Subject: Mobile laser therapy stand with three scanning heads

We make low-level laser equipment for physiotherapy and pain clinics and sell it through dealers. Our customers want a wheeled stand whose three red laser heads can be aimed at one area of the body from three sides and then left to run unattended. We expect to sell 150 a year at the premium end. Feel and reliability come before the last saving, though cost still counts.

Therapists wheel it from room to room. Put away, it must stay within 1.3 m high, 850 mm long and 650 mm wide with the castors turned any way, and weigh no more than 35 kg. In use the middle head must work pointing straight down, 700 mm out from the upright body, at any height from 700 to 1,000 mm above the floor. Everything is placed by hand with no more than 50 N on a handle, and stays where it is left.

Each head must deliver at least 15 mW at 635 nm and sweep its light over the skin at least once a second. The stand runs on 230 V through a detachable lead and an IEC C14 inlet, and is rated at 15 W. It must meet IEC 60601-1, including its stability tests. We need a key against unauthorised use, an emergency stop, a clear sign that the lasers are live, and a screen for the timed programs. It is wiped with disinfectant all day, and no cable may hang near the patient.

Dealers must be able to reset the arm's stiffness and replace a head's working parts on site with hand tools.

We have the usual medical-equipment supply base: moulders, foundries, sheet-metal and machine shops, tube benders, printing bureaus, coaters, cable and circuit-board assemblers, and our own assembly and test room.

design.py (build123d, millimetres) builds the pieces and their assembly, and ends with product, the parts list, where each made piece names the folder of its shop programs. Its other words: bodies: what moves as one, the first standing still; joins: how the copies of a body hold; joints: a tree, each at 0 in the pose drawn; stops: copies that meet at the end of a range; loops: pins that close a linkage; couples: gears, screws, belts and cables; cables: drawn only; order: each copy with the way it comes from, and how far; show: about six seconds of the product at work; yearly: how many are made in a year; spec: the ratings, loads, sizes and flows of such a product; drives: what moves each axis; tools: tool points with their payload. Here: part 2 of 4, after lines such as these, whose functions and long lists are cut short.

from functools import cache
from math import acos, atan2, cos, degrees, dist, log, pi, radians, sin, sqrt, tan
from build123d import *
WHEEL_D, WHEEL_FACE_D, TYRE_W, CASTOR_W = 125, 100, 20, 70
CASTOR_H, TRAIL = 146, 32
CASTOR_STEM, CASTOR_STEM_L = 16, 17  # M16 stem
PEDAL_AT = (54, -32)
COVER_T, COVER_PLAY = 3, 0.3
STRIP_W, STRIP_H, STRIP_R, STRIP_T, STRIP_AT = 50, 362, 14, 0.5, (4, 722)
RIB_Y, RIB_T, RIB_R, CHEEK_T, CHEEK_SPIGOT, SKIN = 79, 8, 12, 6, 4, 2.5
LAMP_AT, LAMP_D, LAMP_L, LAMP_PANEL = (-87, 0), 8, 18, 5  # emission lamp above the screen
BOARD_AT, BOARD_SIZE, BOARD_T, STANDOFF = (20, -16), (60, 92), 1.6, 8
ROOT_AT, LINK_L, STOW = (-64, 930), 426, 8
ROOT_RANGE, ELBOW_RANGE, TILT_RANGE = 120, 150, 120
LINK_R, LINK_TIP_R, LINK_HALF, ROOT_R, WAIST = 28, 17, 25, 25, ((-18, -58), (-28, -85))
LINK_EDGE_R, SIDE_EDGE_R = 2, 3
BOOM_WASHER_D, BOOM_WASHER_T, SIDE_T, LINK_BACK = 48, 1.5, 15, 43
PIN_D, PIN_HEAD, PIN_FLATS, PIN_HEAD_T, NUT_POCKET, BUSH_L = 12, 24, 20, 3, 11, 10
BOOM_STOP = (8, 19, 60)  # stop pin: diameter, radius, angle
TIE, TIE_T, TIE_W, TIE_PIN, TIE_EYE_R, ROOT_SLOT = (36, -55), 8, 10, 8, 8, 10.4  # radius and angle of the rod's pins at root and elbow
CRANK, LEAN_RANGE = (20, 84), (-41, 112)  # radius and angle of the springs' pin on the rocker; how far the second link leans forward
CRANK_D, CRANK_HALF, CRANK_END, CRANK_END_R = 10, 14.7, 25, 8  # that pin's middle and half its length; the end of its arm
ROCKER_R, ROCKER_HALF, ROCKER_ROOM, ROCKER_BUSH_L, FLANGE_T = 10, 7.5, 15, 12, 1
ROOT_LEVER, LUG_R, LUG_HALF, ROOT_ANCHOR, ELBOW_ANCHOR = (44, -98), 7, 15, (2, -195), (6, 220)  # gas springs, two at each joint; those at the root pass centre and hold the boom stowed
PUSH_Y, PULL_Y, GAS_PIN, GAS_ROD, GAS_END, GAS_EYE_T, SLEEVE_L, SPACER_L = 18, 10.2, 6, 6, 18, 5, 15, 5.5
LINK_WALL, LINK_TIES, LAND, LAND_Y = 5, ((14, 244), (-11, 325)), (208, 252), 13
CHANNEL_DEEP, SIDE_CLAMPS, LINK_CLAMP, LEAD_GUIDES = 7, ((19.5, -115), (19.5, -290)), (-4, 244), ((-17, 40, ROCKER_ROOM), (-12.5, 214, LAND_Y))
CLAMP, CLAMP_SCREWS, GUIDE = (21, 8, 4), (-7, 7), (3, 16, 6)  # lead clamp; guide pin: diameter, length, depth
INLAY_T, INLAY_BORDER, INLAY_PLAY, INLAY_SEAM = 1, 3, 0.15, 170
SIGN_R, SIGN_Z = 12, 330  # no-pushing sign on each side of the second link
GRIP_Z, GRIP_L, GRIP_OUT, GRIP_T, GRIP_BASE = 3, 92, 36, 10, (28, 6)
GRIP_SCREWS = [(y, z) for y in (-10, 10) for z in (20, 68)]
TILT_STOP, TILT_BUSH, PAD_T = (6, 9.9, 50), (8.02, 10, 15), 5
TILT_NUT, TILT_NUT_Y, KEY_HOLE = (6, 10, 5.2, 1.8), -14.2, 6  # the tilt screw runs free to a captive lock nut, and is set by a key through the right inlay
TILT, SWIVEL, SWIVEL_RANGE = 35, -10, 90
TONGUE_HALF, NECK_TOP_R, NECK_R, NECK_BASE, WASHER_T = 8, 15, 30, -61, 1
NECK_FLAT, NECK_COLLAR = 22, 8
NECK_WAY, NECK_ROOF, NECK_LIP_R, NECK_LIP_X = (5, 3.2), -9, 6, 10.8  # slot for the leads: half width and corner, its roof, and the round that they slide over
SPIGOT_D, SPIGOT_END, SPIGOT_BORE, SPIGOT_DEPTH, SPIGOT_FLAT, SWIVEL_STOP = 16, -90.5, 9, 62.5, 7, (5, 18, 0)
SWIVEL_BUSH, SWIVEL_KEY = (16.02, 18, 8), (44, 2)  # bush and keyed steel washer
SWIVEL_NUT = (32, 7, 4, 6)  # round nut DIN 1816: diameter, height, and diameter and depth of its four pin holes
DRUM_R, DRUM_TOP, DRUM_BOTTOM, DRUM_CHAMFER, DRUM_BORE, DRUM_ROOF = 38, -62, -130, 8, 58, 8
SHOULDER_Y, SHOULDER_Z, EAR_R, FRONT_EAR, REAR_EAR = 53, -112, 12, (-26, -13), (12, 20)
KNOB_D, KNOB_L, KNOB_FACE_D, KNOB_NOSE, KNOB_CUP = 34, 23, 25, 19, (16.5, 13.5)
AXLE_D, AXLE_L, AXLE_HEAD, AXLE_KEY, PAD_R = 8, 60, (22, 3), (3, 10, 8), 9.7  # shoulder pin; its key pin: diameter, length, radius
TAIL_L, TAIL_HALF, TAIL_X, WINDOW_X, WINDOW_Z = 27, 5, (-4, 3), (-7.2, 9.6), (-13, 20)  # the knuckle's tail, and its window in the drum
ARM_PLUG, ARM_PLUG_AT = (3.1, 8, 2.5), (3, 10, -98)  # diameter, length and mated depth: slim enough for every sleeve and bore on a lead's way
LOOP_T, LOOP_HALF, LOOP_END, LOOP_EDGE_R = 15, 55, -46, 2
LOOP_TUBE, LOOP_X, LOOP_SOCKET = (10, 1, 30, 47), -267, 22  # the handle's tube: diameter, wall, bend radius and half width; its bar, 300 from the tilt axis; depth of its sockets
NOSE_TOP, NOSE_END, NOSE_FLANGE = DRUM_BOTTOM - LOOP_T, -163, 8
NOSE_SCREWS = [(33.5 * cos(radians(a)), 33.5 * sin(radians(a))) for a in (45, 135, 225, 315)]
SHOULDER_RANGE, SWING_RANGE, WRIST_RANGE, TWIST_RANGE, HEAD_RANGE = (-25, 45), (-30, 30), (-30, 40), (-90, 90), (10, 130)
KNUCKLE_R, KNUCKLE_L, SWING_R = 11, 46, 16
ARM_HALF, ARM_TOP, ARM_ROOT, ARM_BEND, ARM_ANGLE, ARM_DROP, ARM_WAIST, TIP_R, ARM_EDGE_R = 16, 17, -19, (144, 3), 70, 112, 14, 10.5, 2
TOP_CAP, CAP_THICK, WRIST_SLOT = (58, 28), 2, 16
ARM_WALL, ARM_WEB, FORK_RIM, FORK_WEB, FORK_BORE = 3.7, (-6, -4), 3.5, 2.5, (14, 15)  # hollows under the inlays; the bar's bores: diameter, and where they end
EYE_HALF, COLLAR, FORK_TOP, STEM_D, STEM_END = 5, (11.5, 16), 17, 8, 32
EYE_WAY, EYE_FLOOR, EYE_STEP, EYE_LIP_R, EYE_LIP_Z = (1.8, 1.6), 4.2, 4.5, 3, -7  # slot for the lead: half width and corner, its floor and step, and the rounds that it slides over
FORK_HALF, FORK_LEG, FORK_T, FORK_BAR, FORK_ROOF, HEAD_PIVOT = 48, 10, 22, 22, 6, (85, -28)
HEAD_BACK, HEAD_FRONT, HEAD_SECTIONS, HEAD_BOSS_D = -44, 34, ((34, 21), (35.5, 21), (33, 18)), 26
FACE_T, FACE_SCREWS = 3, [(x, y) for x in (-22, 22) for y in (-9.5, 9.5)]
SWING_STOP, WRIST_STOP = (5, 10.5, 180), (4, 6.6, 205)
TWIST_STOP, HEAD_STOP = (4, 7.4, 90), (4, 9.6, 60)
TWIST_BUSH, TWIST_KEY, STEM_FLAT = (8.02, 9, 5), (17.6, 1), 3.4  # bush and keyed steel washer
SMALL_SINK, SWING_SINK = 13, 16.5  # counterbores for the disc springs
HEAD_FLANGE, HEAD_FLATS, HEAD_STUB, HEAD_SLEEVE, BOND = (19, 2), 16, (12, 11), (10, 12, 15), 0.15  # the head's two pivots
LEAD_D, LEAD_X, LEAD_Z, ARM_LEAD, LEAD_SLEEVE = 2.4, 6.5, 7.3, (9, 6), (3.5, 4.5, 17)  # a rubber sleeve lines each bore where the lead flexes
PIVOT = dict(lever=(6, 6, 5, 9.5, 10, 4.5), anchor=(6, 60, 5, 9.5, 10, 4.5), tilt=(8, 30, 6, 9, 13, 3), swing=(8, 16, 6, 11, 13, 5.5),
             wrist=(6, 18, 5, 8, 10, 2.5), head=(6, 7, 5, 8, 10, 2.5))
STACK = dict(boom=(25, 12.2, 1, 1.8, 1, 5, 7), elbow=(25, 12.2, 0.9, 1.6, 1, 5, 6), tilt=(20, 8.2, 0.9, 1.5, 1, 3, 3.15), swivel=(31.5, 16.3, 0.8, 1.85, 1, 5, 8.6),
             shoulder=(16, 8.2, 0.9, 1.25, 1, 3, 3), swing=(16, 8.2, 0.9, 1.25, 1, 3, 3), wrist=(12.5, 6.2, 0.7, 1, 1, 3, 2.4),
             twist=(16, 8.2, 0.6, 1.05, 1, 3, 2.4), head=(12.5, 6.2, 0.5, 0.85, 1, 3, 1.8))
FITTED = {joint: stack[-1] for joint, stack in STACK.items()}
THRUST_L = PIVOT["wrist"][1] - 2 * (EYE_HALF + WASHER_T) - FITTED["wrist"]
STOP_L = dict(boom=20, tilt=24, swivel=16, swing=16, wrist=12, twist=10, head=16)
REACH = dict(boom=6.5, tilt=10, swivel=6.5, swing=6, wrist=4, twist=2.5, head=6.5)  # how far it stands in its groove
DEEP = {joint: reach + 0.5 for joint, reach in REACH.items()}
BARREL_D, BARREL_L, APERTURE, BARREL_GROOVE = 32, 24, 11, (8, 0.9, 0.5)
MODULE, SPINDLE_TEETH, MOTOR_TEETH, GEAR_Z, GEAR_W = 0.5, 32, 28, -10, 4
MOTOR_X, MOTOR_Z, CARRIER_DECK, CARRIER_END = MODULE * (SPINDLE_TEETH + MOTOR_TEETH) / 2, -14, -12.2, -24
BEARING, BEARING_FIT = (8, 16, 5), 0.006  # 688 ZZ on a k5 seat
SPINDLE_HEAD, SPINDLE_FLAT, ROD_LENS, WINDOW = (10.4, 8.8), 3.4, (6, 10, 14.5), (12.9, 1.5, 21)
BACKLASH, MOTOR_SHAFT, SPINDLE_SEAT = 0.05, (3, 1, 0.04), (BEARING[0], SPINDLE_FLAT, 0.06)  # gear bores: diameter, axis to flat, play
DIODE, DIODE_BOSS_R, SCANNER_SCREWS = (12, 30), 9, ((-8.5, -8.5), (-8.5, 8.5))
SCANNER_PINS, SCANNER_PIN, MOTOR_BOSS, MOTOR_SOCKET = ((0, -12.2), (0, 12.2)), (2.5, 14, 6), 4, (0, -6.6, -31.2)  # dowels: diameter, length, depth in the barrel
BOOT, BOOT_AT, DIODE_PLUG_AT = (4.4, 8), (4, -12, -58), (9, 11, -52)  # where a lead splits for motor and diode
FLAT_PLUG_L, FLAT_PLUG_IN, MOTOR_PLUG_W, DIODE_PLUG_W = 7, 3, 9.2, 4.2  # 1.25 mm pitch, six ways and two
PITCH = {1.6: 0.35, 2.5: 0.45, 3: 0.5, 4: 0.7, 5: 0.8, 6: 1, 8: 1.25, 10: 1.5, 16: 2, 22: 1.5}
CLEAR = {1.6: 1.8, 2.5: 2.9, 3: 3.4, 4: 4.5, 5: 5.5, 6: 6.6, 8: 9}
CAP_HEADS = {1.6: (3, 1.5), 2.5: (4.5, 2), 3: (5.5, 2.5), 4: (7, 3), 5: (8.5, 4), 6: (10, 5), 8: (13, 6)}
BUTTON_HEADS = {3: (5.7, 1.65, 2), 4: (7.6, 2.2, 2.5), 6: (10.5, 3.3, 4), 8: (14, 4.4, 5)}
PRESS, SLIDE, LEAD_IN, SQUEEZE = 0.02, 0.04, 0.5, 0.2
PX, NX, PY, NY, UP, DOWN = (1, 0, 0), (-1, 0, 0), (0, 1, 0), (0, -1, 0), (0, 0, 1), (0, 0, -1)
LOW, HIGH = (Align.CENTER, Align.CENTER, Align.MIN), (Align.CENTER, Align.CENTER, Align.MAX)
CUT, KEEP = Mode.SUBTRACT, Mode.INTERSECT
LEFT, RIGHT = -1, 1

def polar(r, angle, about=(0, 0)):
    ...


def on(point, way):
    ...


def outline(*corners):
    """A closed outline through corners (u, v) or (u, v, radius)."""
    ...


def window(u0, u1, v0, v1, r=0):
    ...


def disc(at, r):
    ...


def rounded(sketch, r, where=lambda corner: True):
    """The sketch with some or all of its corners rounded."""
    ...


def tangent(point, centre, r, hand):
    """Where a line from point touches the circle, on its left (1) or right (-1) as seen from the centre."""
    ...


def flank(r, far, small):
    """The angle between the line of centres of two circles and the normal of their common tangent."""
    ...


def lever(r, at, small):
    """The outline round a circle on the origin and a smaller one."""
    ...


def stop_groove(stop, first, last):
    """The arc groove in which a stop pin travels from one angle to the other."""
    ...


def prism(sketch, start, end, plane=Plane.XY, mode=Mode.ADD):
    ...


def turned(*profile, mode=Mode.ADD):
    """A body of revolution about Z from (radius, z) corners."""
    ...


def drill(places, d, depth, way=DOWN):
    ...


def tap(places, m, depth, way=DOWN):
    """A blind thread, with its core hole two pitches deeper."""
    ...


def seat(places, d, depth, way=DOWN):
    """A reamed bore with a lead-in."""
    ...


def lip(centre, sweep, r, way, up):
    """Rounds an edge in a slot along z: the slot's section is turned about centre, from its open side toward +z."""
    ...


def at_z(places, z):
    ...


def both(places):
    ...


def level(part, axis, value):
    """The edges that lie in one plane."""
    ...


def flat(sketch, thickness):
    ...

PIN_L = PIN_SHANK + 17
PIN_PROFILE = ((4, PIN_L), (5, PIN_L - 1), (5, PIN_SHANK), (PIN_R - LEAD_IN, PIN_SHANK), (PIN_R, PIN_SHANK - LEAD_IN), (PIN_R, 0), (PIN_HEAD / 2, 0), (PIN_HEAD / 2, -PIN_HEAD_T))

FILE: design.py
def make_boom_pin():
    """The underside of the head on z = 0; M10 at the far end."""
    with BuildPart() as pin:
        turned((0, PIN_L), *PIN_PROFILE, (0, -PIN_HEAD_T))
        prism(window(-PIN_FLATS / 2, PIN_FLATS / 2, -PIN_HEAD, PIN_HEAD), -PIN_HEAD_T, PIN_L, mode=KEEP)
    return pin.part


def make_anchor_sleeve():
    return ring(GAS_PIN + 0.2, 10, SLEEVE_L)


def make_anchor_spacer():
    return ring(GAS_PIN + 0.2, 10, SPACER_L)


def make_lead_clamp():
    """Squeezes three leads by 0.3 against the face that it is screwed to."""
    length, width, high = CLAMP
    with BuildPart() as clamp:
        Box(length, width, high, align=LOW)
        prism(window(-1.6 * LEAD_D, 1.6 * LEAD_D, -2, LEAD_D - 0.3, 1), -width, width, Plane.XZ, CUT)
        drill([(x, 0, high) for x in CLAMP_SCREWS], CLEAR[3], high)
    return clamp.part


def friction_washer(d, bore, stop, thickness=WASHER_T):
    """The stop pin passes through it and keys it; on a side without a pin it is bonded."""
    r = stop[0] / 2 + 0.15
    way = disc((stop[1], 0), r)
    if stop[1] + r > d / 2 - thickness:  # too near the rim for a hole: a notch
        way += window(stop[1], d, -r, r)
    return flat(disc((0, 0), d / 2) - disc((0, 0), bore / 2) - way, thickness)


def make_boom_washer():
    return friction_washer(BOOM_WASHER_D, PIN_D + 0.3, BOOM_STOP, BOOM_WASHER_T)


def taper(by=0):
    """The second link from the side, origin on the elbow axis, drawn in by so much."""
    return lever(LINK_R - by, (0, LINK_L), LINK_TIP_R - by)


def boom_inlay_outline(play=0):
    plan = taper(INLAY_BORDER + 1 + play) & window(-LINK_R, LINK_R, 32 + play, 2 * LINK_L)
    return rounded(plan, 8 - play, lambda v: v.Y < LINK_L / 2)


def grip_place():
    """On the second link's front face."""
    return Rot(0, degrees(atan2(LINK_R - LINK_TIP_R, LINK_L)), 0) * Pos(-LINK_R, 0, GRIP_Z)


def tilt_pad_outline(play=0):
    return lever(12.5 + play, (0, -14), 5 + play)


def rocker_stop():
    """Three corners of the wedge in the second link that the rocker's arms meet. It opens the elbow as the root swings, so that the link's tip clears the top deck."""
    upper = CRANK[1] - LEAN_RANGE[0] + flank(ROCKER_R, CRANK_END, CRANK_END_R)
    lower = 360 + TIE[1] - LEAN_RANGE[1] - flank(ROCKER_R, TIE[0], TIE_EYE_R)
    apex = polar(ROCKER_R / cos(radians(upper - lower) / 2), (upper + lower) / 2)
    return polar(28, lower + 90, apex), (*apex, 2), (*polar(16, upper - 90, apex), 6)


def link_half(side):
    """One half of the hollow second link."""
    outer, floor, inward, outward = side * LINK_HALF, -side * (LINK_HALF - LINK_WALL), (0, -side, 0), (0, side, 0)
    cheek, wall, nut_half = side * (TONGUE_HALF + WASHER_T), (-19.5, 84), TILT_NUT[1] / 2 + 0.1
    mouth = outline((40, 80), (40, -40), (-40, -40), *(rocker_stop() if side == RIGHT else ((-40, 6), (-21.5, 6, 2))), wall, (0, wall[1]))
    room = outline((-19.5, 58, 6), (40, 58), (40, 150), (20.6, 150), (14.5, LINK_L - 30, 6), (-14.5, LINK_L - 30, 6), (-21.5, 96, 6), (*wall, 6))
    bosses = [disc(p, 6) + window(p[0], 2 * p[0], p[1] - 6, p[1] + 6) for p in LINK_TIES]
    room = rounded(room - bosses, 3.2, lambda v: any(abs(abs(v.Y - z) - 6) < 1e-3 and abs(v.X) > abs(x) + 1 for x, z in LINK_TIES))
    deep = [rounded(room & window(-50, 50, *span), 3.2, lambda v: v.Y in span) for span in ((0, LAND[0]), (LAND[1] + 4, LINK_L))]
    with BuildPart() as half:
        prism(taper(), 0, -outer, Plane.XZ)
        fillet(level(half, "Y", outer), LINK_EDGE_R)
        prism(mouth, 0, -side * ROCKER_ROOM, Plane.XZ, CUT)  # room for rocker, tie rod and springs
        prism(room, 0, -side * LAND_Y, Plane.XZ, CUT)
        for pocket in deep:
            prism(pocket, 0, floor, Plane.XZ, CUT)
        prism(outline((-30, LINK_L - 76), (0, LINK_L - 76), (0, LINK_L - 34), (30, LINK_L - 34), (30, LINK_L + 30), (-30, LINK_L + 30)), 0, -COVER_PLAY * (side == RIGHT) - cheek, Plane.XZ, CUT)
        prism(boom_inlay_outline(), -outer, -side * (LINK_HALF - INLAY_T), Plane.XZ, CUT)
        prism(stop_groove(BOOM_STOP, -STOW - ELBOW_RANGE, -STOW), -outer, -side * (LINK_HALF - DEEP["boom"]), Plane.XZ, CUT)
        seat([(0, outer, 0)], PIN_D + 2, LINK_HALF, inward)
        drill([(ELBOW_ANCHOR[0], 0, ELBOW_ANCHOR[1])], GAS_PIN + PRESS, 20.5, outward)
        if side == LEFT:
            prism(disc(polar(CRANK_END, CRANK[1] - LEAN_RANGE[0]), CRANK_END_R + 0.5), 0, ROCKER_HALF + COVER_PLAY, Plane.XZ, CUT)
            drill([(x, 0, z) for x, z in LINK_TIES], CLEAR[4], LINK_HALF, outward)
            drill([(x, outer, z) for x, z in LINK_TIES], 7.6, 10, inward)
            drill([(0, outer, LINK_L)], PIVOT["tilt"][0] + PRESS, LINK_HALF, inward)
            prism(Pos(0, LINK_L) * Rot(0, 0, TILT_STOP[2]) * window(-nut_half, nut_half, -6.5, 6.5, 2.7), -TILT_NUT_Y, -outer, Plane.XZ, CUT)
            x, z = polar(*TILT_STOP[1:], (0, LINK_L))
            drill([(x, outer, z)], TILT_STOP[0] - PRESS, LINK_HALF, inward)
            drill([(x, -y, z) for x, z, y in LEAD_GUIDES], GUIDE[0] - PRESS, GUIDE[2], outward)
            tap([(LINK_CLAMP[0] + dx, -LAND_Y, LINK_CLAMP[1]) for dx in CLAMP_SCREWS], 3, 5, outward)
        else:
            tap([(x, 0, z) for x, z in LINK_TIES], 4, 12, outward)
            prism(Pos(0, LINK_L) * tilt_pad_outline(0.05), 0, -cheek - PAD_T - 0.5, Plane.XZ, CUT)
            drill([(0, outer, LINK_L)], STACK["tilt"][0] + 1, LINK_HALF, inward)
        drill([(grip_place() * Pos(0, y, z)).position for y, z in GRIP_SCREWS if y * side > 0], 4, 11, grip_place().x_axis.direction)
    return half.part


def make_left_link_half():
    return link_half(LEFT)


def make_right_link_half():
    return link_half(RIGHT)


def make_boom_inlay():
    return flat(boom_inlay_outline(INLAY_PLAY) & window(-LINK_R, LINK_R, INLAY_SEAM + 2 * INLAY_PLAY, 2 * LINK_L), INLAY_T)


def make_right_boom_inlay():
    return flat(boom_inlay_outline(INLAY_PLAY) & window(-LINK_R, LINK_R, INLAY_SEAM + 2 * INLAY_PLAY, 2 * LINK_L) - disc((0, LINK_L), KEY_HOLE / 2), INLAY_T)


def make_lower_boom_inlay():
    return flat(boom_inlay_outline(INLAY_PLAY) & window(-LINK_R, LINK_R, 0, INLAY_SEAM - 2 * INLAY_PLAY), INLAY_T)


def make_push_sign():
    """Printed with the no-pushing sign, ISO 7010-P017."""
    return flat(disc((0, 0), SIGN_R), STRIP_T)


def make_tilt_pad():
    """Slides in the right cheek and can't turn, so that the springs press the neck and not the stiff cheeks."""
    return flat(tilt_pad_outline() - disc((0, 0), (PIVOT["tilt"][0] + PRESS) / 2), PAD_T)


def make_boom_grip():
    """The pull handle at the elbow; its base lies on x = 0."""
    width, base = GRIP_BASE
    with BuildPart() as grip:
        prism(window(-base, 0, 0, GRIP_L), -width / 2, width / 2, Plane.XZ)
        prism(outline((-base, 0), (-base, GRIP_L), (-GRIP_OUT, GRIP_L - 14, 6), (-GRIP_OUT, 8, 6)), -GRIP_T / 2, GRIP_T / 2, Plane.XZ)
        prism(outline((-base, 10, 4), (-base, GRIP_L - 11, 4), (9 - GRIP_OUT, GRIP_L - 21, 4), (9 - GRIP_OUT, 15, 4)), -width, width, Plane.XZ, CUT)
        drill([(0, y, z) for y, z in GRIP_SCREWS], CLEAR[4], base, NX)
    return grip.part


# ================================================================ hub
SPIGOT_R, SPIGOT_THREAD = (SPIGOT_D - SLIDE) / 2, (SPIGOT_D, 1.5, 14.5)
SWIVEL_NUT_Z = DRUM_TOP - DRUM_ROOF - WASHER_T - SWIVEL_KEY[1] - FITTED["swivel"]
NECK_PROFILE = ((17, NECK_TOP_R + 1), (17, -4), (NECK_R, NECK_BASE + 3), (NECK_R, NECK_BASE))
SPIGOT_PROFILE = ((SPIGOT_R - 1, SPIGOT_END), (SPIGOT_R, SPIGOT_END + 1), (SPIGOT_R, NECK_BASE))
NECK_LIP = (NECK_LIP_X, 0, NECK_ROOF + NECK_LIP_R), -90


def make_neck():
    """Origin on the tilt axis."""
    flanks = [tangent((hand * (NECK_R + 4), NECK_BASE), (0, 0), NECK_TOP_R, hand) for hand in (1, -1)]
    stowed = Rot(0, 0, TILT + STOW)
    with BuildPart() as neck:
        turned((0, NECK_TOP_R + 1), *NECK_PROFILE, *SPIGOT_PROFILE[::-1], (0, SPIGOT_END))
        crown = disc((0, 0), NECK_TOP_R) + outline(*flanks, (-NECK_R - 4, NECK_BASE), (-NECK_R - 4, -100), (NECK_R + 4, -100), (NECK_R + 4, NECK_BASE))
        prism(crown, -NECK_R - 1, NECK_R + 1, Plane.XZ, KEEP)
        for side in (LEFT, RIGHT):  # a flat over the collar, and room for the link's cheek
            prism(window(-NECK_R, NECK_R, NECK_BASE + NECK_COLLAR, 0), side * NECK_FLAT, side * NECK_R, Plane.XZ, CUT)
            prism(stowed * window(-LINK_TIP_R - 2, 60, -90, 40), side * TONGUE_HALF, side * (NECK_R + 1), Plane.XZ, CUT)
        drill([(0, -TONGUE_HALF, 0)], TILT_BUSH[1], 2 * TONGUE_HALF, PY)
        prism(stop_groove(TILT_STOP, TILT + STOW, TILT + STOW + TILT_RANGE), TONGUE_HALF - DEEP["tilt"], TONGUE_HALF, Plane.XZ, CUT)
        prism(stop_groove(SWIVEL_STOP, -SWIVEL_RANGE, SWIVEL_RANGE), NECK_BASE, NECK_BASE + DEEP["swivel"], mode=CUT)
        drill([(0, 0, SPIGOT_END)], SPIGOT_BORE, SPIGOT_DEPTH, UP)
        prism(window(SPIGOT_FLAT, SPIGOT_D, -SPIGOT_D, SPIGOT_D), SPIGOT_END, DRUM_TOP - DRUM_ROOF, mode=CUT)
        half, corner = NECK_WAY
        prism(window(-half, half, -38, NECK_ROOF, corner), -half, NECK_R, Plane.YZ, CUT)  # way for the leads
        lip(*NECK_LIP, NECK_LIP_R, NECK_WAY, PX)
    return neck.part


def make_tilt_washer():
    return friction_washer(2 * NECK_TOP_R, 8.3, TILT_STOP)


def make_swivel_washer():
    return friction_washer(DRUM_BORE - 4, SPIGOT_D + 0.3, SWIVEL_STOP)


def keyed_washer(d, thickness, bore, to_flat):
    """Turns with the flat of its shaft, and keeps the springs' edge off the friction washer and all drag off the nut."""
    return flat(disc((0, 0), d / 2) - (disc((0, 0), bore / 2 + 0.15) & window(-d, to_flat + 0.15, -d, d)), thickness)


def make_swivel_key_washer():
    return keyed_washer(*SWIVEL_KEY, SPIGOT_D, SPIGOT_FLAT)


def shoulder_pad_outline(play=0):
    """A D, its flat side on -x, toward the drum."""
    r = PAD_R - play
    return disc((0, 0), r) + outline((0, -r), (0, r), (-r, r, 3.2 - play), (-r, -r, 3.2 - play))


def make_shoulder_pad():
    """Slides in the front ear and can't turn: no move of the arm reaches springs, nut or knob."""
    return flat(shoulder_pad_outline(0.05) - disc((0, 0), (AXLE_D + PRESS) / 2), PAD_T)


AXLE_R, AXLE_THREAD = (AXLE_D - SLIDE) / 2, (AXLE_D, PITCH[AXLE_D], 22.5)
AXLE_PROFILE = ((AXLE_R - 0.8, AXLE_L), (AXLE_R, AXLE_L - 0.8), (AXLE_R, 0), (AXLE_HEAD[0] / 2, 0), (AXLE_HEAD[0] / 2, -AXLE_HEAD[1]))


def make_shoulder_pin():
    """The underside of the head on z = 0; plain through ears, knuckle and pad, M8 beyond."""
    with BuildPart() as pin:
        turned((0, AXLE_L), *AXLE_PROFILE, (0, -AXLE_HEAD[1]))
        drill([(AXLE_KEY[2], 0, 0)], AXLE_KEY[0] + 0.1, AXLE_HEAD[1])
    return pin.part


def make_drum():
    ears = window(FRONT_EAR[0], REAR_EAR[1], -80, 80) - window(FRONT_EAR[1], REAR_EAR[0], -90, 90)
    plan = rounded(disc((0, 0), DRUM_R) + ears, 5.2, lambda v: v.length < DRUM_R + 1 and abs(v.Y) > 1)
    with BuildPart() as drum:
        prism(plan, SHOULDER_Z - EAR_R, SHOULDER_Z + EAR_R)
        for side in (LEFT, RIGHT):
            prism(window(side * SHOULDER_Y, side * 90, DRUM_BOTTOM, DRUM_TOP) - disc((side * SHOULDER_Y, SHOULDER_Z), EAR_R), -DRUM_R, DRUM_R, Plane.YZ, CUT)
        prism(disc((0, 0), DRUM_R), DRUM_BOTTOM, SHOULDER_Z - EAR_R)
        prism(disc((0, 0), DRUM_R), SHOULDER_Z + EAR_R, DRUM_TOP)
        chamfer(level(drum, "Z", DRUM_TOP), DRUM_CHAMFER)
        drill([(0, 0, DRUM_BOTTOM)], DRUM_BORE, DRUM_TOP - DRUM_ROOF - DRUM_BOTTOM, UP)
        seat([(0, 0, DRUM_TOP)], SWIVEL_BUSH[1], DRUM_ROOF)
        drill([(*polar(*SWIVEL_STOP[1:]), DRUM_TOP)], SWIVEL_STOP[0] - PRESS, DRUM_ROOF)
        tap(at_z(NOSE_SCREWS, DRUM_BOTTOM), 3, 8, UP)
        drill([(DRUM_R, 0, SWIVEL_NUT_Z - SWIVEL_NUT[1] / 2)], SWIVEL_NUT[2] + 0.5, DRUM_R, NX)  # a pin through it holds the nut, and turning the hub then sets the grip
        for side in (LEFT, RIGHT):
            opening = Pos(side * SHOULDER_Y, SHOULDER_Z) * Rot(0, 0, 90 - 90 * side) * shoulder_pad_outline()
            prism(opening, *FRONT_EAR, Plane.YZ, CUT)
            drill([(REAR_EAR[1], side * SHOULDER_Y, SHOULDER_Z)], AXLE_D + PRESS, REAR_EAR[1] - REAR_EAR[0], NX)
            drill([(REAR_EAR[1], side * (SHOULDER_Y - AXLE_KEY[2]), SHOULDER_Z)], AXLE_KEY[0] - PRESS, REAR_EAR[1] - REAR_EAR[0], NX)
            way = window(*[side * x for x in WINDOW_X], *[SHOULDER_Z + z for z in WINDOW_Z], 3.2)  # stops the knuckle's tail, and lets the arm's plug in
            prism(way, 0, -side * SHOULDER_Y, Plane.XZ, CUT)
    return drum.part


def make_hub_handle():
    with BuildPart() as handle:
        loop = outline((-20, -LOOP_HALF, 4), (-20, LOOP_HALF, 4), (LOOP_END, LOOP_HALF, 4), (LOOP_END, -LOOP_HALF, 4))
        plan = disc((0, 0), DRUM_R) + loop
        prism(rounded(plan, 6.5, lambda v: abs(v.X + 20) < 0.01 and abs(v.Y) < DRUM_R), 0, LOOP_T)
        fillet(level(handle, "Z", 0) + level(handle, "Z", LOOP_T), LOOP_EDGE_R)
        drill([(0, 0, LOOP_T)], DRUM_BORE - 6, LOOP_T)
        drill(at_z(NOSE_SCREWS, LOOP_T), CLEAR[3], LOOP_T)
        drill(at_z(both([(LOOP_END, LOOP_TUBE[3])]), LOOP_T / 2), LOOP_TUBE[0] + 2 * BOND, LOOP_SOCKET, PX)
    return handle.part


def make_handle_tube():
    """Bent in the XY plane; both ends are glued into the collar."""
    d, wall, bend, half = LOOP_TUBE
    with BuildPart() as tube:
        for side in (LEFT, RIGHT):
            section = disc((side * half, 0), d / 2) - disc((side * half, 0), d / 2 - wall)
            prism(section, LOOP_X + bend, LOOP_END + LOOP_SOCKET - 0.5, Plane.YZ)
            revolve((Plane.YZ.offset(LOOP_X + bend) * section).faces(), Axis((LOOP_X + bend, side * (half - bend), 0), (0, 0, side)), 90)
        prism(disc((LOOP_X, 0), d / 2) - disc((LOOP_X, 0), d / 2 - wall), bend - half, half - bend, Plane.XZ)
    return tube.part


NOSE_OUTSIDE = ((18.5, NOSE_END), (21, NOSE_END + 2.5), (30, NOSE_END + 2.5, 6), (30, NOSE_TOP - NOSE_FLANGE), (DRUM_R, NOSE_TOP - NOSE_FLANGE, 1.4), (DRUM_R, NOSE_TOP), (25.9, NOSE_TOP), (25.9, NOSE_TOP + 2.5), (25.4, NOSE_TOP + 3))
NOSE_INSIDE = ((24, NOSE_TOP + 3), (24, NOSE_END + 5.5), (17.5, NOSE_END + 5.5), (17.5, NOSE_END + FACE_T), (7, NOSE_END + FACE_T), (7, NOSE_END))


def make_hub_nose():
    with BuildPart() as nose:
        turned(*NOSE_OUTSIDE, *NOSE_INSIDE)
        drill(at_z(NOSE_SCREWS, NOSE_TOP), CLEAR[3], NOSE_FLANGE)
        drill(at_z(NOSE_SCREWS, NOSE_TOP - NOSE_FLANGE), 5.9, 3.2, UP)
        drill(at_z(SCANNER_SCREWS + SCANNER_PINS, NOSE_END), CLEAR[2.5], FACE_T, UP)
    return nose.part


KNOB_REACH = -KNUCKLE_R - WASHER_T - PAD_T - FRONT_EAR[0] + 1
KNOB_TOP, KNOB_THREAD = KNOB_REACH + KNOB_L, (AXLE_D, 12)
KNOB_STEM = ((KNOB_NOSE / 2 - LEAD_IN, 0), (KNOB_NOSE / 2, LEAD_IN), (KNOB_NOSE / 2, KNOB_REACH), (KNOB_D / 2, KNOB_REACH))
KNOB_CROWN = ((KNOB_D / 2 - 2, KNOB_TOP), (KNOB_D / 2, KNOB_TOP - 2))


def make_knob():
    """The nose's end on z = 0. It reaches over lock nut and springs to the pad, so that it can add to their grip but take nothing from it."""
    with BuildPart() as knob:
        turned((0, 0), *KNOB_STEM, *KNOB_CROWN[::-1], (0, KNOB_TOP))
        with Locations((0, 0, KNOB_REACH)), PolarLocations(KNOB_D / 2 + 4.5, 8):
            Cylinder(5.5, KNOB_L, align=LOW, mode=CUT)
        drill([(0, 0, KNOB_TOP)], KNOB_FACE_D + 2 * INLAY_PLAY, INLAY_T)
        drill([(0, 0, 0)], *KNOB_CUP, UP)
        tap([(0, 0, KNOB_CUP[1])], *KNOB_THREAD, UP)
    return knob.part


def make_knob_face():
    return flat(disc((0, 0), KNOB_FACE_D / 2), INLAY_T)


# ================================================================ side arm
def make_shoulder_washer():
    """Bonded to the rear ear and to the pad."""
    return ring(AXLE_D + 0.3, 2 * KNUCKLE_R - 0.5, WASHER_T)


def make_pivot_washer():
    return friction_washer(HEAD_FLANGE[0], 6.3, WRIST_STOP)


def make_thrust_bush():
    """Slides in the wrist's cheek, so that the spring presses the eye and not the stiff cheeks."""
    return ring(PIVOT["wrist"][0] + 0.1, SMALL_SINK - 0.1, THRUST_L)


SWING_STOP_IN = STOP_L["swing"] - REACH["swing"] - WASHER_T


def lead_bay():
    """The bay in the knuckle's lap in which the lead follows the swing."""
    return stop_groove((6.4, 8.9, 0), -55, 50)


def knuckle_tail():
    """Its two facets lie flat on the ends of the drum's window at the ends of the shoulder's travel."""
    tail = window(-TAIL_L, 0, -TAIL_HALF, TAIL_HALF)
    for angle in SHOULDER_RANGE:
        tail &= Rot(0, 0, angle) * window(-2 * TAIL_L, TAIL_L, *WINDOW_Z)
    return rounded(tail + disc((0, 0), KNUCKLE_R), 2.2, lambda v: abs(abs(v.Y) - TAIL_HALF) < 1e-3 and v.length < KNUCKLE_R + 1)


def make_knuckle():
    """Origin on the shoulder axis, y outward."""
    plan = window(-KNUCKLE_R, KNUCKLE_R, -2 * KNUCKLE_R, KNUCKLE_L) + disc((0, KNUCKLE_L), SWING_R)
    swing = Pos(0, KNUCKLE_L)
    with BuildPart() as knuckle:
        prism(rounded(plan, 6, lambda v: v.Y > 0 and abs(v.X) < KNUCKLE_R + 1), -KNUCKLE_R, KNUCKLE_R)
        prism(disc((0, 0), KNUCKLE_R) + window(0, 2 * KNUCKLE_L, -KNUCKLE_R, KNUCKLE_R), -2 * SWING_R, 2 * SWING_R, Plane.YZ, KEEP)
        prism(knuckle_tail(), *TAIL_X, Plane.YZ)
        drill([(KNUCKLE_R, 0, 0)], AXLE_D + PRESS, 2 * KNUCKLE_R, NX)
        drill([(0, KNUCKLE_L, -KNUCKLE_R)], PIVOT["swing"][0] + PRESS, 2 * KNUCKLE_R, UP)
        drill([(0, KNUCKLE_L, -KNUCKLE_R)], SWING_SINK, 2 * KNUCKLE_R + WASHER_T + FITTED["swing"] - PIVOT["swing"][1], UP)
        drill([(*polar(*SWING_STOP[1:], (0, KNUCKLE_L)), KNUCKLE_R)], SWING_STOP[0] - PRESS, SWING_STOP_IN)
        prism(swing * lead_bay(), KNUCKLE_R - 8, KNUCKLE_R, mode=CUT)
        drill([(LEAD_X, -KNUCKLE_R, LEAD_Z)], LEAD_SLEEVE[1], KNUCKLE_L + 5, PY)
    return knuckle.part

def make_swing_washer():
    x, y = polar(*SWING_STOP[1:])
    return flat(disc((0, 0), SWING_R - 0.5) - disc((0, 0), PIVOT["swing"][0] / 2 + 0.15) - disc((x, y), SWING_STOP[0] / 2 + 0.15) - lead_bay(), WASHER_T)


WRIST_AT = polar(ARM_DROP, -ARM_ANGLE, ARM_BEND)


def arm_outline(start, by=0):
    """The bent arm from the front, beginning at y = start and drawn in by so much."""
    mitre = (ARM_WAIST - by) / cos(radians(ARM_ANGLE / 2))
    outer, inner = polar(mitre, 90 - ARM_ANGLE / 2, ARM_BEND), polar(-mitre, 90 - ARM_ANGLE / 2, ARM_BEND)
    low = ARM_ROOT + by + (start - SWING_R) * (inner[1] - ARM_ROOT - by) / (inner[0] - SWING_R)
    end = (3.2,) if by else ()
    return disc(WRIST_AT, TIP_R - by) + outline((start, ARM_TOP - by, *end), (start, low, *end), (*inner, 10 + by), tangent(inner, WRIST_AT, TIP_R - by, 1), tangent(outer, WRIST_AT, TIP_R - by, -1), (*outer, 18 - by))


def make_side_arm():
    """Origin on the swing axis, in the lap's face."""
    wrist = Pos(*WRIST_AT) * Rot(0, 0, -ARM_ANGLE)
    channel = arm_outline(SWING_R + 7, ARM_WALL) - wrist * window(-10, 20, -20, 20)
    channel = rounded(channel, 3.2, lambda v: dist((v.X, v.Y), WRIST_AT) < 15)
    with BuildPart() as arm:
        prism(arm_outline(-SWING_R - 4), -ARM_HALF, ARM_HALF, Plane.YZ)
        fillet([e for x in (-ARM_HALF, ARM_HALF) for e in level(arm, "X", x) if e.center().Y > 0], ARM_EDGE_R)
        prism(window(-20, 20, -30, SWING_R + 1), -30, 0, mode=CUT)
        prism(window(-20, 20, -30, 0) - disc((0, 0), SWING_R), 0, ARM_TOP, mode=CUT)
        for side, floor in zip((LEFT, RIGHT), ARM_WEB):
            prism(arm_outline(SWING_R + 4.5, INLAY_BORDER - 0.5), side * ARM_HALF, side * (ARM_HALF - INLAY_T), Plane.YZ, CUT)
            prism(channel, side * ARM_HALF, floor, Plane.YZ, CUT)
        prism(window(-EYE_HALF - WASHER_T, EYE_HALF + WASHER_T + COVER_PLAY, WRIST_AT[0] - 30, WRIST_AT[0] + 30), WRIST_AT[1] - 20, WRIST_AT[1] + WRIST_SLOT, mode=CUT)
        drill([(ARM_HALF, *WRIST_AT)], SMALL_SINK, ARM_HALF, NX)
        drill([(-ARM_HALF, *WRIST_AT)], PIVOT["wrist"][2], ARM_HALF, PX)
        drill([(-ARM_HALF, *polar(WRIST_STOP[1], WRIST_STOP[2] - ARM_ANGLE, WRIST_AT))], WRIST_STOP[0] - PRESS, ARM_HALF, PX)
        drill([(0, 0, 0)], PIVOT["swing"][2], ARM_TOP, UP)
        prism(stop_groove(SWING_STOP, *SWING_RANGE), 0, DEEP["swing"], mode=CUT)
        prism(window(6.5, 11.5, -6, 10, 2.2), 0, 12, mode=CUT)  # way for the lead
        drill([(ARM_LEAD[0], -SWING_R, ARM_LEAD[1])], LEAD_SLEEVE[1], 2 * SWING_R + 12, PY)
    return arm.part


def make_arm_inlay():
    return flat(arm_outline(SWING_R + 4.5 + INLAY_PLAY, INLAY_BORDER - 0.5 + INLAY_PLAY), INLAY_T)


def make_top_cap():
    return flat(window(-TOP_CAP[1] / 2, TOP_CAP[1] / 2, -TOP_CAP[1] / 2, TOP_CAP[0] - TOP_CAP[1] / 2, TOP_CAP[1] / 2 - 0.5), CAP_THICK)


def make_bottom_cap():
    return flat(disc((0, 0), SWING_R - 1), CAP_THICK)


STEM_R, STEM_THREAD, STEM_BORE = (STEM_D - SLIDE) / 2, (STEM_D, 1, 6.5), (LEAD_SLEEVE[1], STEM_END - 7)
EYE_PROFILE = ((STEM_R - 0.7, STEM_END), (STEM_R, STEM_END - 0.7), (STEM_R, COLLAR[1]), (TIP_R, COLLAR[1]), (TIP_R, -TIP_R))
EYE_LIPS = [((0, EYE_LIP_R - EYE_FLOOR, z), sweep) for z, sweep in ((EYE_STEP - EYE_LIP_R, 90), (EYE_LIP_Z, -70))]


def make_wrist_eye():
    """Origin on the wrist axis; the stem runs along z and ends in M8 x 1."""
    with BuildPart() as eye:
        turned((0, STEM_END), *EYE_PROFILE, (0, -TIP_R))
        prism(window(-20, 20, -20, 0) - disc((0, 0), TIP_R - 0.5) - window(-TIP_R + 0.5, TIP_R - 0.5, 0, 1), -TIP_R, TIP_R, Plane.YZ, CUT)
        for side in (LEFT, RIGHT):
            prism(window(-20, 20, -20, COLLAR[0]), side * EYE_HALF, side * 20, Plane.YZ, CUT)
        drill([(EYE_HALF, 0, 0)], PIVOT["wrist"][0] + PRESS, 2 * EYE_HALF, NX)
        prism(Rot(0, 0, 90) * stop_groove(WRIST_STOP, *WRIST_RANGE), -EYE_HALF, DEEP["wrist"] - EYE_HALF, Plane.YZ, CUT)
        prism(stop_groove(TWIST_STOP, *TWIST_RANGE), COLLAR[1] - DEEP["twist"], COLLAR[1], mode=CUT)
        drill([(0, 0, STEM_END)], *STEM_BORE)
        prism(window(STEM_FLAT, STEM_D, -STEM_D, STEM_D), FORK_TOP + FORK_ROOF, STEM_END, mode=CUT)
        half, corner = EYE_WAY
        prism(window(-half, half, -15, 8, corner), EYE_FLOOR, TIP_R, Plane.XZ, CUT)  # way for the lead
        prism(window(-half, half, EYE_STEP, 13, corner), 0, TIP_R, Plane.XZ, CUT)
        for centre, sweep in EYE_LIPS:
            lip(centre, sweep, EYE_LIP_R, EYE_WAY, NY)
    return eye.part


def make_twist_washer():
    return flat(disc((0, 0), TWIST_KEY[0] / 2) - disc((0, 0), STEM_D / 2 + 0.1) - window(0, 10, -TWIST_STOP[0] / 2 - 0.15, TWIST_STOP[0] / 2 + 0.15), WASHER_T)


def make_twist_key_washer():
    return keyed_washer(*TWIST_KEY, STEM_D, STEM_FLAT)


def fork_outline(by=0):
    half, (y, z) = FORK_T / 2 - by, HEAD_PIVOT
    top = (3,) if by else ()
    return outline((by, -half, *top), (y - 15 + by, -half, 12 + by), (y - 12 + by, z - 13 + by, 9 - by), (y + 15 - by, z - 13 + by, 11 - by), (y + 4 - by, half, 18 - by), (by, half, *top))


def make_fork():
    """Origin in the middle of the top face, y toward the head."""
    inner, (y, z) = FORK_HALF - FORK_LEG, HEAD_PIVOT
    hollow = rounded(fork_outline(FORK_RIM) & window(0, 2 * y, z + 14, FORK_T), 3.2, lambda v: v.Y < z + 15)
    with BuildPart() as fork:
        prism(fork_outline(), -FORK_HALF, FORK_HALF, Plane.YZ)
        chamfer(level(fork, "X", -FORK_HALF) + level(fork, "X", FORK_HALF), 1)
        prism(window(-inner, inner, FORK_BAR, 130, 6), -50, 20, mode=CUT)
        for side in (LEFT, RIGHT):
            prism(fork_outline(2), side * FORK_HALF, side * (FORK_HALF - INLAY_T), Plane.YZ, CUT)
            prism(hollow, side * FORK_HALF, side * (inner + FORK_WEB), Plane.YZ, CUT)
            drill([(side * FORK_HALF, FORK_BAR / 2, 0)], FORK_BORE[0], FORK_HALF - FORK_BORE[1], (-side, 0, 0))  # the lead passes through one
        seat([(0, 0, 0)], TWIST_BUSH[1], FORK_ROOF, PY)
        drill([(0, FORK_ROOF, 0)], 19, FORK_BAR, PY)
        drill([(0, 0, -TWIST_STOP[1])], TWIST_STOP[0] - PRESS, FORK_ROOF, PY)
        prism(window(-inner + 7, inner - 7, -3.5, 3.5, 3.2), -FORK_BAR - 1, -FORK_BAR + 8, Plane.XZ, CUT)
        channel = outline((y - 9, -7, 2.2), (y - 3, z, 2.2), (y + 3, z, 2.2), (y - 3, -7, 2.2))  # way for the lead
        prism(channel, FORK_HALF - 4.5, FORK_HALF, Plane.YZ, CUT)
        drill([(FORK_HALF, y, z)], HEAD_SLEEVE[1] - PRESS, FORK_LEG, NX)
        drill([(FORK_HALF, *polar(*HEAD_STOP[1:], HEAD_PIVOT))], HEAD_STOP[0] - PRESS, FORK_LEG, NX)
        drill([(-FORK_HALF, y, z)], PIVOT["head"][0] + PRESS, FORK_LEG, PX)
        drill([(-FORK_HALF, y, z)], SMALL_SINK, FORK_LEG + WASHER_T + FITTED["head"] - PIVOT["head"][1], PX)
    return fork.part


def make_fork_inlay():
    return flat(fork_outline(2 + INLAY_PLAY), INLAY_T)


HEAD_BOSS_PROFILE = ((HEAD_STUB[0] / 2 - LEAD_IN, HEAD_STUB[1]), (HEAD_STUB[0] / 2, HEAD_STUB[1] - LEAD_IN), (HEAD_STUB[0] / 2, HEAD_FLANGE[1]), (HEAD_FLANGE[0] / 2, HEAD_FLANGE[1]), (HEAD_FLANGE[0] / 2, 0))


def flange_outline(play=0):
    return disc((0, 0), HEAD_FLANGE[0] / 2 + play) & window(-HEAD_FLATS / 2 - play, HEAD_FLATS / 2 + play, -HEAD_FLANGE[0], HEAD_FLANGE[0])


def make_head_boss():
    """The pivot screw draws its flange, on z = 0, against the friction washer: no plastic lies in the clamp."""
    with BuildPart() as boss:
        turned((0, HEAD_STUB[1]), *HEAD_BOSS_PROFILE, (0, 0))
        prism(window(-HEAD_FLATS / 2, HEAD_FLATS / 2, -HEAD_FLANGE[0], HEAD_FLANGE[0]), 0, HEAD_STUB[1], mode=KEEP)
        drill([(0, 0, 0)], PIVOT["head"][2], HEAD_STUB[1], UP)
    return boss.part


def make_head_shell():
    """Origin on the tilt axis, the beam along z."""
    half, stations = FORK_HALF - FORK_LEG - WASHER_T, (HEAD_BACK, -5, HEAD_FRONT)
    with BuildPart() as shell:
        for z, (a, b) in zip(stations, HEAD_SECTIONS):
            with BuildSketch(Plane.XY.offset(z)):
                Ellipse(a, b)
        loft()
        with Locations(on((0, 0, 0), PX)):
            Cylinder(HEAD_BOSS_D / 2, 2 * half)
        for z, (a, b) in zip((HEAD_BACK + SKIN, -5, HEAD_FRONT + 1), HEAD_SECTIONS):
            with BuildSketch(Plane.XY.offset(z)):
                Ellipse(a - 2.2, b - 2)
        loft(mode=CUT)
        for side in (LEFT, RIGHT):
            prism(disc((0, 0), HEAD_BOSS_D / 2), side * (half - HEAD_STUB[1]), side * half, Plane.YZ)
        for x, y in FACE_SCREWS:
            prism(disc((x, y), 2.6) + disc((1.02 * x, 1.16 * y), 1.9), HEAD_FRONT - 10, HEAD_FRONT)
        drill(at_z(FACE_SCREWS, HEAD_FRONT), 1.8, 10)
        drill([(half, 0, 0)], HEAD_SLEEVE[1] + 2 * BOND, HEAD_STUB[1], NX)
        drill([(-half, 0, 0)], HEAD_STUB[0] + 2 * BOND, HEAD_STUB[1], PX)
        prism(flange_outline(BOND), -half, HEAD_FLANGE[1] - half, Plane.YZ, CUT)
        drill([(-half, 0, 0)], HEAD_BOSS_D + 1, COVER_PLAY, PX)  # the flange stands proud
        prism(Rot(0, 0, 90) * stop_groove(HEAD_STOP, *HEAD_RANGE), half - DEEP["head"], half, Plane.YZ, CUT)
    return shell.part


def make_head_back():
    with BuildPart() as inlay:
        with BuildSketch():
            Ellipse(HEAD_SECTIONS[0][0] - 1, HEAD_SECTIONS[0][1] - 1)
        extrude(amount=STRIP_T)
    return inlay.part


def make_face_plate():
    with BuildPart() as plate:
        with BuildSketch():
            Ellipse(*HEAD_SECTIONS[2])
            Circle(7, mode=CUT)
            with Locations(*FACE_SCREWS):
                Circle(2.4 / 2, mode=CUT)
            with Locations(*SCANNER_SCREWS, *SCANNER_PINS):
                Circle(CLEAR[2.5] / 2, mode=CUT)
        extrude(amount=FACE_T)
    return plate.part


# ================================================================ scanner: origin in the barrel's rear face, the beam along z
BARREL_OUTSIDE = ((BARREL_D / 2, 0), (BARREL_D / 2, BARREL_L - 1.5), (BARREL_D / 2 - 1.5, BARREL_L))
BARREL_INSIDE = ((APERTURE / 2 + 1, BARREL_L), (APERTURE / 2, BARREL_L - 1), (APERTURE / 2, WINDOW[2]), (6.6, WINDOW[2]), (6.6, 2 * BEARING[2]), (BEARING[1] / 2, 2 * BEARING[2]), (BEARING[1] / 2, LEAD_IN), (BEARING[1] / 2 + LEAD_IN, 0))


def make_barrel():
    with BuildPart() as barrel:
        turned(*BARREL_OUTSIDE, *BARREL_INSIDE)
        at, width, deep = BARREL_GROOVE
        prism(disc((0, 0), BARREL_D) - disc((0, 0), BARREL_D / 2 - deep), at, at + width, mode=CUT)
        tap(at_z(SCANNER_SCREWS, 0), 2.5, 7.5, UP)
        drill(at_z(SCANNER_PINS, 0), SCANNER_PIN[0] - PRESS, SCANNER_PIN[2], UP)
        drill([(-BARREL_D / 2, 0, ROD_LENS[2])], 3, BARREL_D / 2, PX)  # for blowing the lens clean; a set screw plugs it
    return barrel.part


SPINDLE_R, SPINDLE_BORE, SPINDLE_END = (BEARING[0] + BEARING_FIT) / 2, 5, 2 * BEARING[2] + SPINDLE_HEAD[1]
SPINDLE_PROFILE = ((SPINDLE_R - 0.3, GEAR_Z), (SPINDLE_R, GEAR_Z + 0.3), (SPINDLE_R, 2 * BEARING[2]), (SPINDLE_HEAD[0] / 2, 2 * BEARING[2]), (SPINDLE_HEAD[0] / 2, SPINDLE_END))


def make_spindle():
    with BuildPart() as spindle:
        turned((SPINDLE_BORE / 2, GEAR_Z), *SPINDLE_PROFILE, (SPINDLE_BORE / 2, SPINDLE_END))
        prism(window(-SPINDLE_R, SPINDLE_R, SPINDLE_FLAT, 2 * SPINDLE_R), GEAR_Z, 0, mode=CUT)
        drill([(0, SPINDLE_HEAD[0], ROD_LENS[2])], ROD_LENS[0] + 0.1, 2 * SPINDLE_HEAD[0], NY)
    return spindle.part


def gear_outline(teeth):
    """Involute teeth of 20 degrees, the first on +x."""
    pitch = MODULE * teeth / 2
    base, tip, root = pitch * cos(radians(20)), pitch + MODULE, pitch - 1.25 * MODULE
    involute = lambda r: degrees(tan(acos(min(base / r, 1))) - acos(min(base / r, 1)))
    half = lambda r: degrees((pi * MODULE / 2 - BACKLASH) / 2 / pitch) + involute(pitch) - involute(r)
    with BuildSketch() as sketch:
        with BuildLine():
            for a in (360 * k / teeth for k in range(teeth)):
                for hand in (-1, 1):
                    ThreePointArc(*[polar(r, a + hand * half(r)) for r in (root, pitch, tip)])
                Line(polar(tip, a - half(tip)), polar(tip, a + half(tip)))
                Line(polar(root, a + half(root)), polar(root, a + 360 / teeth - half(root)))
        make_face()
    return sketch.sketch


def d_bore(d, to_flat, play):
    return disc((0, 0), (d + play) / 2) & window(-d, d, -d, to_flat + 0.02)


def make_spindle_gear():
    with BuildPart() as gear:
        prism(gear_outline(SPINDLE_TEETH), GEAR_Z, GEAR_Z + GEAR_W)
        prism(disc((0, 0), SPINDLE_HEAD[0] / 2), GEAR_Z + GEAR_W, 0)
        prism(d_bore(*SPINDLE_SEAT), GEAR_Z, 0, mode=CUT)
    return gear.part


def make_motor_gear():
    with BuildPart() as gear:
        prism(gear_outline(MOTOR_TEETH), 0, GEAR_W)
        prism(d_bore(*MOTOR_SHAFT), 0, GEAR_W, mode=CUT)
    return gear.part


def make_carrier():
    """Holds the diode on the axis and the motor beside it; two dowels place it on the barrel."""
    half = [(MOTOR_X + 6, 6.4, 2), (11, 6.4, 6), (4, 15, 3), (-3, 15, 4), (-12.5, 12, 3.5)]
    plan = outline(*half, *[(x, -y, r) for x, y, r in reversed(half)])
    with BuildPart() as carrier:
        prism(plan, MOTOR_Z, CARRIER_DECK)
        prism((plan & window(-20, 3.5, -20, 20)) - disc((0, 0), 9.3), CARRIER_DECK, -FACE_T)
        prism(disc((0, 0), DIODE_BOSS_R), CARRIER_END, MOTOR_Z)
        seat([(0, 0, CARRIER_END)], DIODE[0] + PRESS, CARRIER_DECK - CARRIER_END, UP)
        drill(at_z(SCANNER_SCREWS, MOTOR_Z), CLEAR[2.5], -MOTOR_Z, UP)
        drill(at_z(SCANNER_PINS, MOTOR_Z), SCANNER_PIN[0] + PRESS, -MOTOR_Z, UP)
        drill([(MOTOR_X, 0, MOTOR_Z)], MOTOR_BOSS + PRESS, 2, UP)
        drill([(MOTOR_X, y, MOTOR_Z) for y in (-4.5, 4.5)], CLEAR[1.6], 2, UP)
        drill([(-DIODE_BOSS_R, 0, (CARRIER_END + MOTOR_Z) / 2)], 3, 4, PX)
    return carrier.part


# ================================================================ bought parts
def ring(bore, outside, length):
    return flat(disc((0, 0), outside / 2) - disc((0, 0), bore / 2), length)


def dowel(d, length):
    with BuildPart() as pin:
        Cylinder(d / 2, length, align=LOW)
        chamfer(pin.edges().filter_by(GeomType.CIRCLE), d / 10)
    return pin.part


def hexagon(across):
    with BuildSketch() as sketch:
        RegularPolygon(across / 2, 6, major_radius=False)
    return sketch.sketch


def cap_screw(m, length):
    head, key = CAP_HEADS[m]
    with BuildPart() as screw:
        turned((0, -length), (m / 2, -length), (m / 2, 0), (head / 2, 0), (head / 2, 0.9 * m), (head / 2 - 0.1 * m, m), (0, m))
        prism(hexagon(key), 0.45 * m, m, mode=CUT)
    return screw.part


def button_screw(m, length, heads=BUTTON_HEADS):
    head, high, key = heads[m]
    with BuildPart() as screw:
        turned((0, -length), (m / 2, -length), (m / 2, 0), (head / 2, 0), (head / 2, 0.2 * high), (0.42 * head, 0.6 * high), (0.65 * key, high), (0, high))
        prism(hexagon(key), 0.35 * high, high, mode=CUT)
    return screw.part


def shoulder_screw(d, length, m, thread_l, head, high):
    """The shoulder's end, which seats on the tapped piece, on z = 0."""
    r = (d - 0.03) / 2
    with BuildPart() as screw:
        turned((0, -thread_l), (m / 2, -thread_l), (m / 2, 0), (r, 0), (r, length), (head / 2, length), (head / 2, length + high - 0.4), (head / 2 - 0.4, length + high), (0, length + high))
        prism(hexagon(d / 2), length + high - 0.4 * d, length + high, mode=CUT)
    return screw.part


def set_screw(m, length):
    with BuildPart() as screw:
        turned((0, -length), (0.38 * m, -length), (m / 2, 0.12 * m - length), (m / 2, 0), (0, 0))
        prism(hexagon(m / 2), -m / 2, 0, mode=CUT)
    return screw.part


def nut(m, across, high, collar=0):
    with BuildPart() as piece:
        prism(hexagon(across), 0, high)
        turned((0, 0), (across / 2, 0), (0.6 * across, 0.06 * across), (0.6 * across, high - 0.06 * across), (across / 2, high), (0, high), mode=KEEP)
        if collar:
            prism(disc((0, 0), 0.46 * across), high, high + collar)
        drill([(0, 0, 0)], m, high + collar, UP)
    return piece.part


def make_swivel_nut():
    d, high, hole, deep = SWIVEL_NUT
    with BuildPart() as piece:
        turned((SPIGOT_D / 2, 0), (d / 2 - 0.5, 0), (d / 2, 0.5), (d / 2, high - 0.5), (d / 2 - 0.5, high), (SPIGOT_D / 2, high))
        for angle in range(0, 360, 90):
            drill([(*polar(d / 2, angle), high / 2)], hole, deep, polar(-1, angle))
    return piece.part


def disc_springs(joint):
    """A stack drawn as it sits, pressed to its fitted height"""
    outside, bore, t, _, nested, sets, fitted = STACK[joint]
    thick, rise, land = nested * t, fitted / sets, 0.3
    with BuildPart() as stack:
        for n in range(sets):
            foot, top = (outside / 2, bore / 2)[::1 if (sets - n) % 2 else -1]
            step, z = land if top > foot else -land, n * rise
            turned((foot, z), (foot + step, z), (top, z + rise - thick), (top, z + rise), (top - step, z + rise), (foot, z + thick))
    return stack.part


def flanged_bush():
    """The flange's underside on z = 0."""
    with BuildPart() as bush:
        with Locations((0, 0, FLANGE_T - ROCKER_BUSH_L)):
            Cylinder(PIN_D / 2 + 1, ROCKER_BUSH_L, align=LOW)
        chamfer(bush.edges().filter_by(GeomType.CIRCLE).sort_by(Axis.Z)[0], 0.8, 0.8 * tan(radians(30)), reference=bush.faces().filter_by(GeomType.CYLINDER)[0])
        Cylinder(ROCKER_R, FLANGE_T, align=LOW)
        Cylinder(PIN_D / 2, 3 * ROCKER_BUSH_L, mode=CUT)
        rims = bush.edges().filter_by(GeomType.CIRCLE).group_by(Axis.Z)[-1].sort_by(SortBy.RADIUS)
        chamfer(rims[0], 0.3 * FLANGE_T)
        fillet(rims[-1], 0.2 * FLANGE_T)
    return bush.part


def grommet(hole, *openings):
    """Split rubber, its flange on z = 0; it grips its cables when it is pushed home."""
    r = (hole + SQUEEZE) / 2
    with BuildPart() as bung:
        turned((0, -8), (r - 0.6, -8), (r, -7), (r, 0), (r + 1.5, 0), (r + 1.5, 1.5), (0, 1.5))
        for opening in openings:
            prism(opening, -8, 1.5, mode=CUT)
    return bung.part


def make_standoff():
    with BuildPart() as standoff:
        turned((0, -6), (1.2, -6), (1.5, -5.7), (1.5, -0.75), (1.175, -0.75), (1.175, 0), (2.805, 0), (3.245, 0.44), (3.245, STANDOFF - 0.44), (2.805, STANDOFF), (0, STANDOFF))
        prism(Rot(0, 0, 30) * hexagon(5.5), -6, STANDOFF, mode=KEEP)
        drill([(0, 0, STANDOFF)], 3, 6)
    return standoff.part


AXLE_Z = WHEEL_D / 2 - CASTOR_H


def make_castor_stem():
    with BuildPart() as stem:
        turned((0, CASTOR_STEM_L), (CASTOR_STEM / 2, CASTOR_STEM_L), (CASTOR_STEM / 2, 0), (23, 0), (23, -3), (21, -4), (21, -6), (23, -7), (23, -15), (8, -15), (8, -34), (10, -34), (10, -38), (0, -38))
    return stem.part


def make_castor_body():
    half, wheel = CASTOR_W / 2 - TYRE_W - 1, (TRAIL, AXLE_Z)
    with BuildPart() as body:
        turned((0, -15.05), (22.5, -15.05), (22.5, -60), (half, -100), (0, -100))
        prism(disc(wheel, WHEEL_D / 2 + 1.5), -CASTOR_W, CASTOR_W, Plane.XZ, CUT)
        prism(disc(wheel, WHEEL_D / 2 - 3) + outline((-17, -18), (TRAIL + 10, -20), (PEDAL_AT[0] + 6, -30), wheel, (-17, AXLE_Z)), -half, half, Plane.XZ)
        turned((0, -15), (8.05, -15), (8.05, -33.95), (10.05, -33.95), (10.05, -38.05), (0, -38.05), mode=CUT)
        prism(disc(wheel, 5.05), -half, half, Plane.XZ, CUT)
        prism(window(PEDAL_AT[0] - 9, 120, -52, 0), -8.2, 8.2, Plane.XZ, CUT)
        prism(disc(PEDAL_AT, 2.05), -half, half, Plane.XZ, CUT)
    return body.part


def make_castor_wheels():
    """The two white wheel discs on their axle, about z."""
    inner, outer, r = CASTOR_W / 2 - TYRE_W - 0.7, CASTOR_W / 2, WHEEL_FACE_D / 2
    with BuildPart() as wheels:
        turned((0, 0), (5, 0), (5, inner), (r, inner), (r, outer + 0.5, 2), (r - 12, outer + 2, 60), (0, outer + 2))
        mirror(about=Plane.XY)
    return wheels.part


def make_castor_tyre():
    inner, outer = CASTOR_W / 2 - TYRE_W, CASTOR_W / 2
    with BuildPart() as tyre:
        turned((WHEEL_FACE_D / 2, inner), (WHEEL_D / 2, inner, 5), (WHEEL_D / 2, outer, 9), (WHEEL_FACE_D / 2, outer))
    return tyre.part


def make_castor_pedal():
    """Origin on its pivot."""
    with BuildPart() as pedal:
        prism(disc((0, 0), 6) + outline((0, -6), (22, 8), (22, 14), (0, 6)), -8, 8, Plane.XZ)
        prism(disc((0, 0), 2), -13, 13, Plane.XZ)
        prism(outline((12, 8), (48, 13, 1), (48, 17, 1), (12, 13)), -22, 22, Plane.XZ)
        for k in range(4):
            prism(disc((21 + 7 * k, 14 + 0.8 * k), 1.5), -22, 22, Plane.XZ)
    return pedal.part


def gas_eye(way):
    prism(disc((0, 0), 6.5) + window(0, way * (GAS_END - 3), -4.5, 4.5) - disc((0, 0), GAS_PIN / 2 + 0.05), -GAS_EYE_T / 2, GAS_EYE_T / 2)
    prism(disc((0, 0), 4.4), way * (GAS_END - 3), way * GAS_END, Plane.YZ)


def gas_tube(d, length):
    with BuildPart() as tube:
        prism(disc((0, 0), d / 2), GAS_END, GAS_END + length, Plane.YZ)
        fillet(tube.edges().filter_by(GeomType.CIRCLE), 1.7)
        drill([(GAS_END + length, 0, 0)], GAS_ROD + 0.2, length - 6, NX)
        gas_eye(1)
    return tube.part


def gas_rod(shortest):
    """Origin in its eye."""
    with BuildPart() as rod:
        prism(disc((0, 0), GAS_ROD / 2), GAS_END + 8 - shortest, -GAS_END, Plane.YZ)
        gas_eye(-1)
    return rod.part


def make_arm_socket():
    """On the boom's lead, which comes in at z = 0."""
    d, length, mated = ARM_PLUG
    with BuildPart() as socket:
        Cylinder(d / 2, length, align=LOW)
        prism(d_bore(d - 0.7, 0.9, 0.05), length - mated, length, mode=CUT)
    return socket.part


def make_arm_plug():
    d, length, mated = ARM_PLUG
    with BuildPart() as plug:
        prism(d_bore(d - 0.7, 0.85, 0), 0, mated)
        prism(disc((0, 0), d / 2), mated, length)
    return plug.part


def plug_outline(width, play=0):
    return window(-width / 2 - play, width / 2 + play, -1.6 - play, 1 + play) + window(-width / 4 - play, width / 4 + play, 0, 1.6 + play)


def flat_plug(width):
    return flat(plug_outline(width), FLAT_PLUG_L)


def make_diode_socket():
    """On the diode's own wires, which come in at z = 0."""
    with BuildPart() as socket:
        Box(DIODE_PLUG_W + 1.4, 4.6, FLAT_PLUG_L, align=LOW)
        prism(plug_outline(DIODE_PLUG_W, 0.05), FLAT_PLUG_L - FLAT_PLUG_IN, FLAT_PLUG_L, mode=CUT)
    return socket.part


def make_lead_boot():
    """Shrunk over the splice: the lead comes in at z = 0, and its two tails leave the wide end."""
    (d, length), r = BOOT, LEAD_D / 2
    with BuildPart() as boot:
        turned((r, 0), (r + 0.4, 0), (d / 2, length / 2), (d / 2, length), (d / 2 - 0.4, length), (d / 2 - 0.4, length / 2))
    return boot.part


def make_lamp():
    """The panel's face on z = 0."""
    with BuildPart() as lamp:
        Cylinder(5, 1.5, align=LOW)
        chamfer(lamp.edges().group_by(Axis.Z)[-1], 0.525)
        Cylinder(LAMP_D / 2, LAMP_L, align=HIGH)
        chamfer(lamp.edges().group_by(Axis.Z)[0], 0.4)
        drill([(0, 0, 1.5)], 5, 3.5)
    return lamp.part


def make_lamp_lens():
    with BuildPart() as lens:
        turned((0, -2), (2.47, -2), (2.47, 2.5, 0.95), (0, 2.5))
    return lens.part


def make_lamp_nut():
    with BuildPart() as piece:
        prism(hexagon(10) - disc((0, 0), LAMP_D / 2 + 0.03), -4, -2)
    return piece.part
